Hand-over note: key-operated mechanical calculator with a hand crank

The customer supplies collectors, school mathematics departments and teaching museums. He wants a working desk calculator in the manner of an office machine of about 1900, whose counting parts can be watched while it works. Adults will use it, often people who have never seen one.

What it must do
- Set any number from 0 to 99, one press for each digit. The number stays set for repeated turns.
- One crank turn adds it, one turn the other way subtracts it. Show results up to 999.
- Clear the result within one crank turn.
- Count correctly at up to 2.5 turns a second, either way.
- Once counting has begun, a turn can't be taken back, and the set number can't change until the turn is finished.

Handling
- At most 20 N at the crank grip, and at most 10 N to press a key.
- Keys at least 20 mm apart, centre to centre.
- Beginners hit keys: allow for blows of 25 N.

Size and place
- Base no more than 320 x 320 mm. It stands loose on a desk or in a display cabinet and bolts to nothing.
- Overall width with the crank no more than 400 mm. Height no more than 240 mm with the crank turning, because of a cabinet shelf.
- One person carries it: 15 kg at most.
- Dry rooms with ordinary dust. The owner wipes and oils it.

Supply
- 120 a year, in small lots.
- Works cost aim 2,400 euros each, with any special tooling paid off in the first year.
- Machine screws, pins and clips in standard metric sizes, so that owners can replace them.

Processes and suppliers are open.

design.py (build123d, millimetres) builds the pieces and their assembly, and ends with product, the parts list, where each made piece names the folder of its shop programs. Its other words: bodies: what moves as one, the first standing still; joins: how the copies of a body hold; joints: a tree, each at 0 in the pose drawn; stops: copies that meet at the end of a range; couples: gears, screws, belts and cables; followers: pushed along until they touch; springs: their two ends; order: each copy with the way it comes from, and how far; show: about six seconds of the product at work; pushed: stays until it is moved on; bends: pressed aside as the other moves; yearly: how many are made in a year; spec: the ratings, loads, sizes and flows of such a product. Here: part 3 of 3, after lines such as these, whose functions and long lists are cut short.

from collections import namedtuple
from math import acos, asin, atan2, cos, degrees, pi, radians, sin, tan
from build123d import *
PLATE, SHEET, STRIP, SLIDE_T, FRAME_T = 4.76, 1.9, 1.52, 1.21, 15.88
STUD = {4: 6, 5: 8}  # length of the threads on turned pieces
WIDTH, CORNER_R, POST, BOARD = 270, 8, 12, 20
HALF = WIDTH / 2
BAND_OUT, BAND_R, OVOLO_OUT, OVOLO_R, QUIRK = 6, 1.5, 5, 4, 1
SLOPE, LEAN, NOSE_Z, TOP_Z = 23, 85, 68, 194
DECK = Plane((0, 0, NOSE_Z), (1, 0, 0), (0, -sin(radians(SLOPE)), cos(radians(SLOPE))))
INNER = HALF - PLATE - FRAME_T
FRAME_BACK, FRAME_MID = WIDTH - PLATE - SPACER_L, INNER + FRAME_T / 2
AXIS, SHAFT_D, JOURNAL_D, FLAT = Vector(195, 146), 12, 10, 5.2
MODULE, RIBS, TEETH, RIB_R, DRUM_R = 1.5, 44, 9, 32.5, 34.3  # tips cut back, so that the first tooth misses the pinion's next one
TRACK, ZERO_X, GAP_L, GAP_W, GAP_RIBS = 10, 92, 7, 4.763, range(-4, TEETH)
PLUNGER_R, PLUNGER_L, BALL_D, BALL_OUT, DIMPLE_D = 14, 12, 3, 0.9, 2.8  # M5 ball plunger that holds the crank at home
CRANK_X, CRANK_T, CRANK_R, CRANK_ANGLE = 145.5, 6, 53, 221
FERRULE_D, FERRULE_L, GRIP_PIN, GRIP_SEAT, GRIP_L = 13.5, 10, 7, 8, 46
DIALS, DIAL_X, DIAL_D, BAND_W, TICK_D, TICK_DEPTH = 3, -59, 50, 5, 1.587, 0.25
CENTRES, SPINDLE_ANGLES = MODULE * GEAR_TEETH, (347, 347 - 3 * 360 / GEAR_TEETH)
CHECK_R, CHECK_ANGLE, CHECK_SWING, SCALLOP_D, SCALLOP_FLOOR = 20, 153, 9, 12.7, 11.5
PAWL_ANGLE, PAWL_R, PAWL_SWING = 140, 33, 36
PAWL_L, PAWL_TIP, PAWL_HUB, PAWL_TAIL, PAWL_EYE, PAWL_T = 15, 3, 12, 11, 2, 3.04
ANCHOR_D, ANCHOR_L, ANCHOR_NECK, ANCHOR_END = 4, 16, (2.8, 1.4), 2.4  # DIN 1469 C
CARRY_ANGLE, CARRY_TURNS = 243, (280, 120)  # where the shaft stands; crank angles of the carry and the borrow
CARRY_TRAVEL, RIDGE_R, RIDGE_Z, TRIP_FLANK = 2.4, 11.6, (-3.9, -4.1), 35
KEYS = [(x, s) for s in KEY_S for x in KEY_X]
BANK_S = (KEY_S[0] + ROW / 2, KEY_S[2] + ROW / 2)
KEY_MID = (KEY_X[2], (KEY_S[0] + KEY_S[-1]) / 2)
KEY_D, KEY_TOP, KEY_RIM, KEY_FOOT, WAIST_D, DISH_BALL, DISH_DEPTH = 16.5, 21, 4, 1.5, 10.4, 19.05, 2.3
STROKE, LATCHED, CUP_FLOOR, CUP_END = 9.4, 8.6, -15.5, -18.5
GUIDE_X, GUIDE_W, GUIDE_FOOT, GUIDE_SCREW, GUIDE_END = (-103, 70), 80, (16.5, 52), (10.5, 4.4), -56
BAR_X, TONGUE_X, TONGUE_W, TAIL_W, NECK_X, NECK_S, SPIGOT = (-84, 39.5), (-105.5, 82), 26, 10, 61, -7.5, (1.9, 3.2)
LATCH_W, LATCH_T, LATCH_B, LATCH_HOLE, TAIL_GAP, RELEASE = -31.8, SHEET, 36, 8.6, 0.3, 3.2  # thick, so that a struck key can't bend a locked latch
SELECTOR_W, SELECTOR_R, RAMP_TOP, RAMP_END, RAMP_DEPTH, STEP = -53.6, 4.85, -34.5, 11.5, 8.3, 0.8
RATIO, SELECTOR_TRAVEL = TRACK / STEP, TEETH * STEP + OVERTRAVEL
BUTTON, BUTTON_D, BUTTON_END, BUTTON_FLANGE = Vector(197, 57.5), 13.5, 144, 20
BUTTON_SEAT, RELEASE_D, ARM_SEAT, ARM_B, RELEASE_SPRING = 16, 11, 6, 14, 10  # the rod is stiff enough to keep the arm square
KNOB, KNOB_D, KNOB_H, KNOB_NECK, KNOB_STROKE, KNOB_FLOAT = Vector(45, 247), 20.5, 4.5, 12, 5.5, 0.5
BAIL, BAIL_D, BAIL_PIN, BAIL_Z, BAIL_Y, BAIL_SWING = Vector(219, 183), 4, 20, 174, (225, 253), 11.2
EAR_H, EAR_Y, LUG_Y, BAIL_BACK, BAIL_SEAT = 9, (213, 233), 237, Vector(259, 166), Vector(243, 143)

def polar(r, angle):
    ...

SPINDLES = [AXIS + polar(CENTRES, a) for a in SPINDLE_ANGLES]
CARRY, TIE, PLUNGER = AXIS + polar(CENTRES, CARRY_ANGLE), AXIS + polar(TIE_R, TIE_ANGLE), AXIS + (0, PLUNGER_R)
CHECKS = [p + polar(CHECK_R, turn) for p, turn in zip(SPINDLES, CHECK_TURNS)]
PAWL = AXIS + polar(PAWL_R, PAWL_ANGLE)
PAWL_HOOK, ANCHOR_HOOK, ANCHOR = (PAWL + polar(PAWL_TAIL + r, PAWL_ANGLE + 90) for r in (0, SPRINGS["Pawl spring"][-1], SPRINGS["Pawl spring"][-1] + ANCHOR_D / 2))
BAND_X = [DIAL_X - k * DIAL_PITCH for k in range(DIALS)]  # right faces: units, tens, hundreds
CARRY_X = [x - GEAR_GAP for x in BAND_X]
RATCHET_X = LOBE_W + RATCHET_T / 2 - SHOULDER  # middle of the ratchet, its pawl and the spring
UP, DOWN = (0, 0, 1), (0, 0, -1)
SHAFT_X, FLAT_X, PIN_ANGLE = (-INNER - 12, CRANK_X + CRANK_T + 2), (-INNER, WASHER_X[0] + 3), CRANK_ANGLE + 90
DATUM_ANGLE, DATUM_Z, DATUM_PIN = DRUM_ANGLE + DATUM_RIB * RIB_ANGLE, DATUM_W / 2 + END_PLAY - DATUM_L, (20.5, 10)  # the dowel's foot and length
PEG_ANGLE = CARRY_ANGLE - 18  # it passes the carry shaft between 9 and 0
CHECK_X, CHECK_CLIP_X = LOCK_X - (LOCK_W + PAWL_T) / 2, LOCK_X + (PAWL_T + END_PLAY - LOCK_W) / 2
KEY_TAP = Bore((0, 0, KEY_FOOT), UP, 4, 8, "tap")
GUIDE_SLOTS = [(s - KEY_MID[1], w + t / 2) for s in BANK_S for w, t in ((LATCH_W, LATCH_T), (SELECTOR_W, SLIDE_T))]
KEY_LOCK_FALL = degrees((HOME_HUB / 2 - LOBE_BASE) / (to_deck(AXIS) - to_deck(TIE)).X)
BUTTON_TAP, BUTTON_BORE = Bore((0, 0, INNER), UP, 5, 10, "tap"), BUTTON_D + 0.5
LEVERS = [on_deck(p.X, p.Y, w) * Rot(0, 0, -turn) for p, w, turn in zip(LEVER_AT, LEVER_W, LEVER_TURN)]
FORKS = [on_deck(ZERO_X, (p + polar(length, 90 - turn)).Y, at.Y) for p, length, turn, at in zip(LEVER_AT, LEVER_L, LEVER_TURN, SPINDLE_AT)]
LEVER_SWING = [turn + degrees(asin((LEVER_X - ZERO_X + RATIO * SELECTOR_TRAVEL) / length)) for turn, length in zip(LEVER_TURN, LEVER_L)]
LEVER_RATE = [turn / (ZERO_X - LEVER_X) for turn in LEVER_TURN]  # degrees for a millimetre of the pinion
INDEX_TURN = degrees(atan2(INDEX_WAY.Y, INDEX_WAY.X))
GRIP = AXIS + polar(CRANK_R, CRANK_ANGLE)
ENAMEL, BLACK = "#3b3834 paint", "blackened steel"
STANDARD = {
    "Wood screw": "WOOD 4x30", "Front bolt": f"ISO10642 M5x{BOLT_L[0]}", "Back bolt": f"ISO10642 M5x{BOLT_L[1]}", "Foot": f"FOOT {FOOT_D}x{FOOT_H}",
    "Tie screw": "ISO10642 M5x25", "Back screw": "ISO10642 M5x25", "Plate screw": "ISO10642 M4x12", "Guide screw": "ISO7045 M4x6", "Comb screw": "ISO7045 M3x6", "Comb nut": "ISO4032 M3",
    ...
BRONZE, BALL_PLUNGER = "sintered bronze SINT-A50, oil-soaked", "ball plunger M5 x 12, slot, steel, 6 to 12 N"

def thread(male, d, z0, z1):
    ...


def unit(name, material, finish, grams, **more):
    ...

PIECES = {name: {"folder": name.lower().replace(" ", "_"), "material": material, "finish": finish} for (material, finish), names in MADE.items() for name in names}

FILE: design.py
PIECES |= {name: {"bought": size} for name, size in STANDARD.items()} | {
    "Oval screw": unit("slotted raised countersunk screw ISO 2010 M5 x 10", "steel", BLACK, 1.8, threads=thread(True, 5, -2.2, -10)),
    "Wall screw": unit("slotted pan head screw ISO 1580 M5 x 12", "steel", BLACK, 3, threads=thread(True, 5, 0, -12)),
    "Cap screw": unit("slotted large pan head screw DIN 921 M4 x 8", "steel", BLACK, 2.3, threads=thread(True, 4, 0, -8)),
    "Pane screw": unit("slotted pan head screw ISO 1580 M4 x 6", "steel", BLACK, 1.4, threads=thread(True, 4, 0, -6)),
    "Back spacer": unit("aluminium spacer, plain, for M5, 10 x 10", "aluminium", "aluminium", 1.5),
    "Spring anchor": unit(f"grooved pin with neck DIN 1469 C {ANCHOR_D} x {ANCHOR_L}", "steel", BLACK, 1.5),
    "Main bush": unit("sintered bronze bush 10 x 16 x 10", BRONZE, "bronze", 8),
    "Spindle bush": unit("sintered bronze bush 6 x 10 x 10", BRONZE, "bronze", 3.4),
    "Lever bush": unit("sintered bronze bush 6 x 10 x 16", BRONZE, "bronze", 5.4),
    "Plunger": unit(BALL_PLUNGER, "mild steel", BLACK, 1.4, threads=thread(True, 5, -PLUNGER_L, 0)),
    "Plunger ball": unit(BALL_PLUNGER, "hardened steel", "hardened steel", 0.11),
    **dict.fromkeys(("Spindle pin", "Carry pin"), unit("slotted spring pin ISO 8752 2 x 12, heavy duty, 2.82 kN", "spring steel", BLACK, 0.2, flexible=True)),
    "Drum pin": unit("slotted spring pin ISO 8752 3 x 24, heavy duty, 6.32 kN", "spring steel", BLACK, 0.8, flexible=True),
    "Cross pin": unit("slotted spring pin ISO 8752 3 x 16, heavy duty, 6.32 kN", "spring steel", BLACK, 0.5, flexible=True),
}
PIECES["Comb"]["flexible"] = True

PIECES["Key"]["threads"], PIECES["Key stem"]["threads"] = thread(False, 4, KEY_FOOT, KEY_FOOT + KEY_TAP.depth), thread(True, 4, KEY_FOOT, KEY_FOOT + STUD[4])
PIECES["Button"]["threads"], PIECES["Release rod"]["threads"] = thread(False, 5, INNER, INNER + BUTTON_TAP.depth), thread(True, 5, INNER, INNER + STUD[5])


def copies(name, *numbers):
    """One number: all the copies up to it. Several: just those."""
    return [f"{name}-{n}" for n in (numbers if len(numbers) > 1 else range(1, numbers[0] + 1))]


def xyz(x, place):
    return [x, *tuple(place)[:2]]


def deck(x, s, w):
    return list(DECK.from_local_coords((x, s, w)))


def joint(name, kind, at, axis, on="frame", **more):
    return {"name": name, "type": kind, "on": on, "moves": name, "at": at, "axis": axis, **more}


def put(names, way=None, travel=40, **more):
    return {"put": [names] if isinstance(names, str) else names, **({"from": way, "travel": travel} if way else {}), **more}


RIGHT, LEFT, OUT, IN = [1, 0, 0], [-1, 0, 0], list(DECK.z_dir), list(-DECK.z_dir)
radial = lambda angle: xyz(0, polar(1, angle))
BANKS = list(enumerate(("tens", "units"), 1))
SIZE = {1: "Long", 2: "Short"}
KEY_NAMES = [f"{bank} {digit}" for _, bank in BANKS for digit in range(10)]
STEMS = {n: copies("Key stem", *range(10 * n - 9, 10 * n + 1)) for n, _ in BANKS}
DIAL_NAMES, CARRIES = ["units dial", "tens dial", "hundreds dial"], list(enumerate(("tens carry", "hundreds carry"), 1))

product = {
    "name": "Stepped-drum calculator",
    "yearly": 120,
    "pieces": PIECES,
    "bodies": {
        "frame": ["Bottom-1"],
        "crank": ["Main shaft-1", "Drum-1", "Right hub-1", "Datum pin-1", "Left hub-1", "Home cam-1", "Ratchet-1", "Gear-3", "Friction spring-1", *copies("Friction washer", DIALS),
                  *copies("Drum pin", 2), "Cross pin-1", "Crank arm-1", "Grip spindle-1", "Cap screw-1"],
        "grip": ["Grip-1"], "home ball": ["Plunger ball-1"], "key lock": ["Key lock-1"], "pawl": ["Pawl-1"],
        **{name: [f"Key-{n}", f"Key stem-{n}"] for n, name in enumerate(KEY_NAMES, 1)},
        **{f"{bank} {piece.lower()}": [f"{piece}-{n}"] for n, bank in BANKS for piece in ("Latch", "Selector", "Pinion")},
        **{f"{bank} lever": [f"{SIZE[n]} lever-1", f"Link pin-{n}", f"Lever bush-{n}"] + ["Fork pin-1"] * (n == 1) for n, bank in BANKS},
        **{f"{bank} fork": [f"{SIZE[n]} fork-1"] for n, bank in BANKS},
        **{f"{bank} spindle": [f"{name}-{n}" for name in ("Spindle", "Spindle gear", "Lock star", "Zero clip")] + copies("Spindle pin", n, n + 2) for n, bank in BANKS},
        **{f"{bank} check": [f"Overthrow check-{n}"] for n, bank in BANKS},
        "units dial": ["Dial-1", "Trip peg-1", "Gear-2"], "tens dial": ["Dial-2", "Trip peg-2", "Gear-1"], "hundreds dial": ["Dial-3"],
        "carry shaft": ["Carry shaft-1", "Spindle gear-3", "Carry pin-1", *copies("Carry clip", 3), *copies("Drag spring", 2)],
        **{name: [f"Carry hub-{n}"] for n, name in CARRIES},
        "release": ["Button-1", "Release rod-1", "Release arm-1"],
        "knob": ["Knob-1", "Knob clip-1"],
        "bail": ["Bail-1", "Comb-1", *copies("Comb screw", DIALS), *copies("Comb nut", DIALS)],
    },
    "joins": [  # key stems, button, cap screw, plunger and nuts are also set with thread-locking compound
        *[["Bottom-1", m, "glue"] for m in copies("Moulding", 4)],
        *[[board, f"Moulding-{n}", "glue"] for n, board in enumerate(["Front board-1", "Back board-1", *copies("Side board", 2)], 1)],
        *[[f"{end} {name}", f"Side board-{n}", "glue"] for end in ("Front", "Back") for n in (1, 2) for name in ("board-1", f"post-{n}")],
        *[[f"{end} post-{n}", f"{end} board-1", "glue"] for end in ("Front", "Back") for n in (1, 2)],
        *[[c, "Bottom-1", "glue"] for c in copies("Foot", 4)],
        *[[c, "Top plate-1", "press"] for c in copies("Key collar", len(KEYS))],
        *[[c, "Right frame-1", "press"] for c in ("Boss-1", *copies("Spindle bush", 3), "Bail pivot-1")],
        *[[c, "Left frame-1", "press"] for c in ("Main bush-1", *copies("Spindle bush", 4, 5, 6), "Bail pivot-2", "Pawl stud-1", "Spring anchor-1", *copies("Check stud", 2))],
        ["Button collar-1", "Right wall-1", "press"], ["Index-1", "Tie rod-1", "press"], ["Release arm-1", "Release rod-1", "press"], ["Grip spindle-1", "Crank arm-1", "press"],
        ["Right hub-1", "Drum-1", "press"], ["Left hub-1", "Drum-1", "press"], ["Datum pin-1", "Right hub-1", "press"],
        *[[p, c, "press"] for p, hub in (("Drum pin-1", "Right hub-1"), ("Drum pin-2", "Home cam-1"), ("Cross pin-1", "Crank arm-1")) for c in (hub, "Main shaft-1")],
        *[[f"Spindle pin-{n + k}", f"{piece}-{n}", "press"] for n, _ in BANKS for k, hub in ((0, "Spindle gear"), (2, "Lock star")) for piece in (hub, "Spindle")],
        ["Carry pin-1", "Spindle gear-3", "press"], ["Carry pin-1", "Carry shaft-1", "press"], ["Gear-3", "Home cam-1", "press"], ["Ratchet-1", "Home cam-1", "press"],
        *[[c, f"Dial-{n}", "press"] for n in (1, 2) for c in (f"Trip peg-{n}", f"Gear-{3 - n}")],
        *[[f"{piece}-{n}", f"{SIZE[n]} lever-1", "press"] for n, _ in BANKS for piece in ("Link pin", "Lever bush")], ["Fork pin-1", "Long lever-1", "press"],
        *[[f"{clip}-{n}", shaft, "snap"] for n, _ in BANKS for clip, shaft in (("Lever clip", f"{SIZE[n]} post-1"), ("Zero clip", f"Spindle-{n}"), ("Check clip", f"Check stud-{n}"))],
        *[[c, "Carry shaft-1", "snap"] for c in copies("Carry clip", 3)], ["Knob clip-1", "Knob-1", "snap"], ["Tie clip-1", "Tie rod-1", "snap"], ["Pawl clip-1", "Pawl stud-1", "snap"],
    ],
    "joints": [
        joint("crank", "hinge", xyz(0, AXIS), LEFT, holds_by=["Plunger ball-1", "Right hub-1"]),
        joint("grip", "hinge", xyz(CRANK_X + GRIP_L, GRIP), RIGHT, "crank"),
        joint("home ball", "slide", xyz(INNER, PLUNGER), RIGHT, range=[0, BALL_OUT]),
        joint("key lock", "hinge", xyz(-INNER, TIE), RIGHT, range=[0, KEY_LOCK_FALL]),
        joint("pawl", "hinge", xyz(RATCHET_X, PAWL), RIGHT, range=[-PAWL_SWING, PAWL_SWING]),
        *[joint(name, "slide", deck(*p, 0), IN, range=[0, STROKE], holds_by=[f"Latch-{1 + k // 10}", f"Key stem-{k + 1}"]) for k, (name, p) in enumerate(zip(KEY_NAMES, KEYS))],
        *[j for n, bank in BANKS for j in (
            joint(f"{bank} latch", "slide", deck(0, BANK_S[n - 1], LATCH_W), LEFT, range=[0, RELEASE - TAIL_GAP]),
            joint(f"{bank} selector", "slide", deck(0, BANK_S[n - 1], SELECTOR_W), LEFT, range=[0, SELECTOR_TRAVEL]),
            joint(f"{bank} lever", "hinge", list(LEVERS[n - 1].position), OUT, range=[0, LEVER_SWING[n - 1]]),
            joint(f"{bank} fork", "hinge", list(FORKS[n - 1].position), IN, f"{bank} lever", range=[0, LEVER_SWING[n - 1]]),
            joint(f"{bank} spindle", "hinge", xyz(0, SPINDLES[n - 1]), RIGHT),
            joint(f"{bank} check", "hinge", xyz(CHECK_X + PAWL_T / 2, CHECKS[n - 1]), RIGHT, range=[0, CHECK_SWING]),
            joint(f"{bank} pinion", "slide", xyz(ZERO_X, SPINDLES[n - 1]), LEFT, f"{bank} spindle", range=[0, RATIO * SELECTOR_TRAVEL]))],
        # With the knob down the comb is lifted, and the friction washers drag the dials round with the crank
        *[joint(name, "hinge", xyz(x, AXIS), LEFT, holds_by=["Comb-1", f"Dial-{n}"]) for n, (name, x) in enumerate(zip(DIAL_NAMES, BAND_X), 1)],
        joint("carry shaft", "hinge", xyz(0, CARRY), RIGHT),
        *[joint(name, "slide", xyz(CARRY_X[n - 1], CARRY), LEFT, "carry shaft", range=[0, CARRY_TRAVEL], holds_by=[f"Drag spring-{n}", f"Carry hub-{n}"]) for n, name in CARRIES],
        joint("release", "slide", xyz(HALF, BUTTON), LEFT, range=[0, RELEASE]),
        joint("knob", "slide", [KNOB.X, KNOB.Y, TOP_Z], DOWN, range=[-KNOB_FLOAT, KNOB_STROKE], holds_by=["Bail-1", "Knob-1"]),  # it only rests on the sprung bail
        joint("bail", "hinge", xyz(0, BAIL), LEFT, range=[0, BAIL_SWING]),
    ],
    "stops": [
        *[{"joint": name, "at": at, "between": [f"{piece}-{n}", f"Key collar-{n}"]} for n, name in enumerate(KEY_NAMES, 1) for at, piece in ((0, "Key stem"), (STROKE, "Key"))],
        *[{"joint": f"{bank} latch", "at": 0, "between": [f"Latch-{n}", STEMS[n][0]]} for n, bank in BANKS],
        *[{"joint": f"{bank} pinion", "at": 0, "between": [f"Pinion-{n}", f"Zero clip-{n}"]} for n, bank in BANKS],
        *[{"joint": f"{bank} selector", "at": SELECTOR_TRAVEL, "between": [f"Selector-{n}", "Guide-1"]} for n, bank in BANKS],
        *[{"joint": name, "at": k * CARRY_TRAVEL, "between": [f"Carry hub-{n}", f"Carry clip-{n + k}"]} for n, name in CARRIES for k in (0, 1)],
        {"joint": "release", "at": 0, "between": ["Release arm-1", "Right frame-1"]}, {"joint": "release", "at": RELEASE, "between": ["Release rod-1", "Left wall-1"]},
        {"joint": "knob", "at": -KNOB_FLOAT, "between": ["Knob clip-1", "Case-1"]}, {"joint": "knob", "at": KNOB_STROKE, "between": ["Knob-1", "Case-1"]},
        {"joint": "bail", "at": 0, "between": ["Bail-1", "Left frame-1"]},
    ],
    "couples": [
        *[{"follows": f"{bank} lever", "drive": f"{bank} selector", "ratio": LEVER_RATE[n - 1] * RATIO, "between": [f"Link pin-{n}", f"Selector-{n}"]} for n, bank in BANKS],
        *[{"follows": f"{bank} pinion", "drive": f"{bank} lever", "ratio": 1 / LEVER_RATE[n - 1], "between": [f"Pinion-{n}", f"{SIZE[n]} fork-1"]} for n, bank in BANKS],
        *[{"follows": f"{bank} fork", "drive": f"{bank} pinion", "ratio": LEVER_RATE[n - 1], "between": [f"{SIZE[n]} fork-1", f"Pinion-{n}"]} for n, bank in BANKS],
        *[{"follows": f"{bank} dial", "drive": f"{bank} spindle", "ratio": 1, "between": [f"Gear-{n}", f"Spindle gear-{n}"]} for n, bank in BANKS],
        {"follows": "carry shaft", "drive": "crank", "ratio": 1, "between": ["Spindle gear-3", "Gear-3"]},
    ],
    "followers": [
        {"joint": "bail", "between": ["Bail-1", "Knob-1"], "toward": -1},
        {"joint": "release", "between": ["Release arm-1", "Bail-1"], "toward": -1},
        {"joint": "home ball", "between": ["Plunger ball-1", "Right hub-1"], "toward": -1},
        {"joint": "key lock", "between": ["Key lock-1", "Home cam-1"], "toward": 1},
        {"joint": "pawl", "between": ["Pawl-1", "Ratchet-1"], "pushed": True},  # its spring rights it in the gap
        *[{"joint": f"{bank} latch", "between": [f"Latch-{n}", *STEMS[n], "Release arm-1"], "toward": -1} for n, bank in BANKS],
        *[{"joint": f"{bank} selector", "between": [f"Selector-{n}", *STEMS[n]], "toward": -1} for n, bank in BANKS],
        # Drum and fingers push each digit past the crest, and the comb completes the step
        *[{"joint": name, "between": between, "pushed": True} for name, *between in (
            ("units spindle", "Pinion-2", "Drum-1"), ("units spindle", "Lock star-2", "Home cam-1"), ("tens carry", "Carry hub-1", "Trip peg-1", "Friction washer-2"),
            ("tens spindle", "Pinion-1", "Drum-1"), ("tens spindle", "Lock star-1", "Home cam-1"), ("tens spindle", "Dial-2", "Carry hub-1"),  # through the gears
            ("hundreds carry", "Carry hub-2", "Trip peg-2", "Friction washer-3"), ("hundreds dial", "Dial-3", "Carry hub-2"))],
        *[{"joint": f"{bank} check", "between": [f"Overthrow check-{n}", f"Lock star-{n}"], "toward": 1} for n, bank in BANKS],
    ],
    "bends": [["Comb-1", c] for c in copies("Dial", DIALS)],
    "springs": [
        *[{"copy": f"Key spring-{n}", "from": ["frame", deck(*p, CUP_FLOOR)], "to": [name, deck(*p, KEY_FOOT)]} for n, (name, p) in enumerate(zip(KEY_NAMES, KEYS), 1)],
        *[{"copy": f"Slide spring-{n}", "from": ["frame", deck(GUIDE_X[0] + STRIP, KEY_MID[1] + s, w)], "to": [name, deck(BAR_X[0], KEY_MID[1] + s, w)]}
          for n, (name, (s, w)) in enumerate(zip([f"{bank} {name}" for _, bank in BANKS for name in ("latch", "selector")], GUIDE_SLOTS), 1)],
        *[{"copy": f"Bail spring-{n}", "from": ["frame", xyz(x, BAIL_SEAT)], "to": ["bail", [x, BAIL_SEAT.X, BAIL_Z]]} for n, x in ((1, FRAME_MID), (2, -FRAME_MID))],
        {"copy": "Button spring-1", "from": ["frame", xyz(PLATE - HALF, BUTTON)], "to": ["release", xyz(PLATE - HALF + RELEASE_SPRING, BUTTON)]},
        {"copy": "Pawl spring-1", "from": ["pawl", xyz(RATCHET_X, PAWL_HOOK)], "to": ["frame", xyz(RATCHET_X, ANCHOR_HOOK)]},
    ],
    "order": [  # gears are meshed with the dials at 0, the crank at home and a flat of each square shaft toward the main shaft; all that slides is oiled
        *[{"group": DIAL_NAMES[n - 1], "steps": [put(f"Dial-{n}"), put(f"Trip peg-{n}", radial(PEG_ANGLE)), put(f"Gear-{3 - n}", LEFT)]} for n in (1, 2)],
        {"group": "cam", "steps": [put("Home cam-1"), put("Gear-3", RIGHT), put("Ratchet-1", LEFT)]},
        {"group": "hub", "steps": [put("Right hub-1"), put("Datum pin-1", radial(DATUM_ANGLE))]},
        {"group": "train", "steps": [
            put("Drum-1"), put("@hub", RIGHT), put("Left hub-1", LEFT), put("Main shaft-1", RIGHT, 260), put("Drum pin-1", radial(PIN_ANGLE)), put("Friction spring-1", LEFT, 80),
            *[step for n, name in enumerate(("@units dial", "@tens dial", "Dial-3"), 1) for step in (put(f"Friction washer-{n}", LEFT, 80), put(name, LEFT, 80))],
            put("@cam", LEFT), put("Drum pin-2", radial(PIN_ANGLE)),
        ]},
        {"group": "keyboard", "steps": [
            put("Top plate-1"), put(["Long post-1", "Short post-1"], IN), put(copies("Plate screw", 5, 6), OUT),
            put("Key plate-1", OUT), put(copies("Key collar", 20), OUT), put(copies("Key spring", 20), OUT), put(copies("Key", 20), OUT),
            put(copies("Key stem", 20), IN), put(copies("Latch", 2), path=[[-2, 0, 0], list(-50 * DECK.z_dir)]), put(copies("Selector", 2), IN),
            put(copies("Slide spring", 4), LEFT), put("Guide-1", LEFT), put("Guide-2", RIGHT, 60), put(copies("Guide screw", 4), IN),
        ]},
        *[{"group": f"{bank} lever", "steps": [put(f"{SIZE[n]} lever-1"), *[put("Fork pin-1", OUT)] * (n == 1), put([f"Lever bush-{n}", f"Link pin-{n}", f"{SIZE[n]} fork-1"], OUT)]} for n, bank in BANKS],
        {"group": "tie", "steps": [put("Tie rod-1"), put("Index-1", radial(INDEX_TURN)), put("Key lock-1", LEFT), put("Tie clip-1", radial(270))]},
        {"group": "right side", "steps": [put("Right frame-1"), put(copies("Spindle bush", 3), LEFT), put(["Plunger-1", "Plunger ball-1"], RIGHT), put("Cover-1", RIGHT), put("Boss-1", RIGHT)]},
        {"group": "carry", "steps": [put("Carry shaft-1"), put(copies("Drag spring", 2), radial(CARRY_ANGLE + 90))]},
        {"group": "detents", "steps": [put("Bail-1"), put("Comb-1", UP), put(copies("Comb screw", DIALS), UP), put(copies("Comb nut", DIALS), DOWN)]},
        {"group": "movement", "steps": [  # the frames close on the main shaft alone; the square shafts are threaded in through the left one, before its bushes
            put("Left frame-1"), put(["Main bush-1", "Pawl stud-1", "Spring anchor-1"], RIGHT), put("Pawl-1", RIGHT), put("Pawl clip-1", radial(PAWL_ANGLE), 12), put("Pawl spring-1", RIGHT),
            put(copies("Check stud", 2), RIGHT), put(copies("Overthrow check", 2), RIGHT), put(copies("Check clip", 2), radial(0), 12),
            put("@train", RIGHT), put("@tie", list(-DECK.y_dir), 90), put("Tie screw-2", LEFT),
            put("Release arm-1", RIGHT, 60), put("@right side", RIGHT, 60), put("Tie screw-1", RIGHT),
            *[step for n, _ in BANKS for step in (
                put(f"Lock star-{n}", path=[[14, 0, 0], xyz(0, polar(40, SPINDLE_ANGLES[n - 1]))]),
                put([f"Spindle gear-{n}", f"Pinion-{n}"], radial(SPINDLE_ANGLES[n - 1])), put(f"Spindle-{n}", LEFT, 260),
                put(copies("Spindle pin", n, n + 2), radial(SPINDLE_ANGLES[n - 1] + (90 if n == 1 else -90)), 14), put(f"Zero clip-{n}", radial(SPINDLE_ANGLES[n - 1]), 12))],
            put([*copies("Carry hub", 2), "Spindle gear-3"], radial(CARRY_ANGLE + 20), 25), put("@carry", LEFT, 260), put("Carry pin-1", radial(CARRY_ANGLE + 90), 14),
            put(copies("Carry clip", 3), radial(CARRY_ANGLE), 12), put(copies("Spindle bush", 4, 5, 6), LEFT),
            put(copies("Bail spring", 2), UP), put("@detents", [0, 1, 0], 100), put("Bail pivot-1", RIGHT), put("Bail pivot-2", LEFT),
            put("@keyboard", OUT, 90), put(copies("Plate screw", 4), OUT),
            *[step for n, bank in BANKS[::-1] for step in (put(f"@{bank} lever", IN), put(f"Lever clip-{n}", LEFT, 12))],
            put("Release rod-1", LEFT, 260), put("Button-1", RIGHT),
        ]},

        {"group": "hood", "steps": [put("Case-1"), put("Knob-1", UP), put("Knob clip-1", LEFT, 20),
                                    put("Pane-1", radial(135)), put(copies("Pane screw", 1, 2), radial(LEAN + 90)), put(copies("Pane screw", 3, 4), UP)]},
        {"group": "panel", "steps": [put("Right wall-1"), put("Button collar-1", RIGHT)]},
        {"group": "handle", "steps": [put("Crank arm-1"), put("Grip spindle-1", RIGHT), put("Grip-1", RIGHT, 60), put("Cap screw-1", RIGHT)]},
        put("Bottom-1"), *[put(name, UP) for name in (*copies("Moulding", 4), "Front board-1", "Back board-1", *copies("Side board", 2))],
        put([*copies("Front post", 2), *copies("Back post", 2)], UP, 60), put(copies("Wood screw", 4), DOWN), put(copies("Foot", 4), DOWN),
        put("@movement", UP, 80), put([*copies("Front bolt", 2), *copies("Back bolt", 2)], DOWN, 80),
        put("@hood", path=[list(12.5 * DECK.z_dir), [0, 0, 160]]), put(copies("Oval screw", 8), OUT),
        put("Back spacer-1", RIGHT), put("Back spacer-2", LEFT), put(copies("Back screw", 2), [0, 1, 0]),
        put("Button spring-1", LEFT), put("Left wall-1", LEFT), put([*copies("Oval screw", 11, 12), *copies("Wall screw", 3, 4)], LEFT),
        put("@panel", RIGHT), put([*copies("Oval screw", 9, 10), *copies("Wall screw", 1, 2)], RIGHT),
        put("@handle", RIGHT), put("Cross pin-1", radial(PIN_ANGLE)),
    ],
    "show": [
        {"move": {"tens 4": LATCHED}, "seconds": 0.6}, {"move": {"units 3": LATCHED}, "seconds": 0.6},
        {"move": {"crank": 720}, "seconds": 4, "steady": True},
        {"move": {"release": RELEASE}, "seconds": 0.2}, {"move": {"tens 4": 0, "units 3": 0}, "seconds": 0.4}, {"move": {"release": 0}, "seconds": 0.2},
    ],

    "spec": {
        "size": [351, WIDTH + 2 * BAND_OUT, TOP_Z + KNOB_STROKE + KNOB_H], "grams": 12900,
        "work": [{"drive": f"{bank} 9", "by": "finger", "out": f"{bank} pinion", "travel": TEETH * TRACK} for _, bank in BANKS],
        "loads": [{"joint": "crank", "newton_metres": 20 * CRANK_R / 1000}, {"joint": "units 9", "newtons": 30}],
    },
}
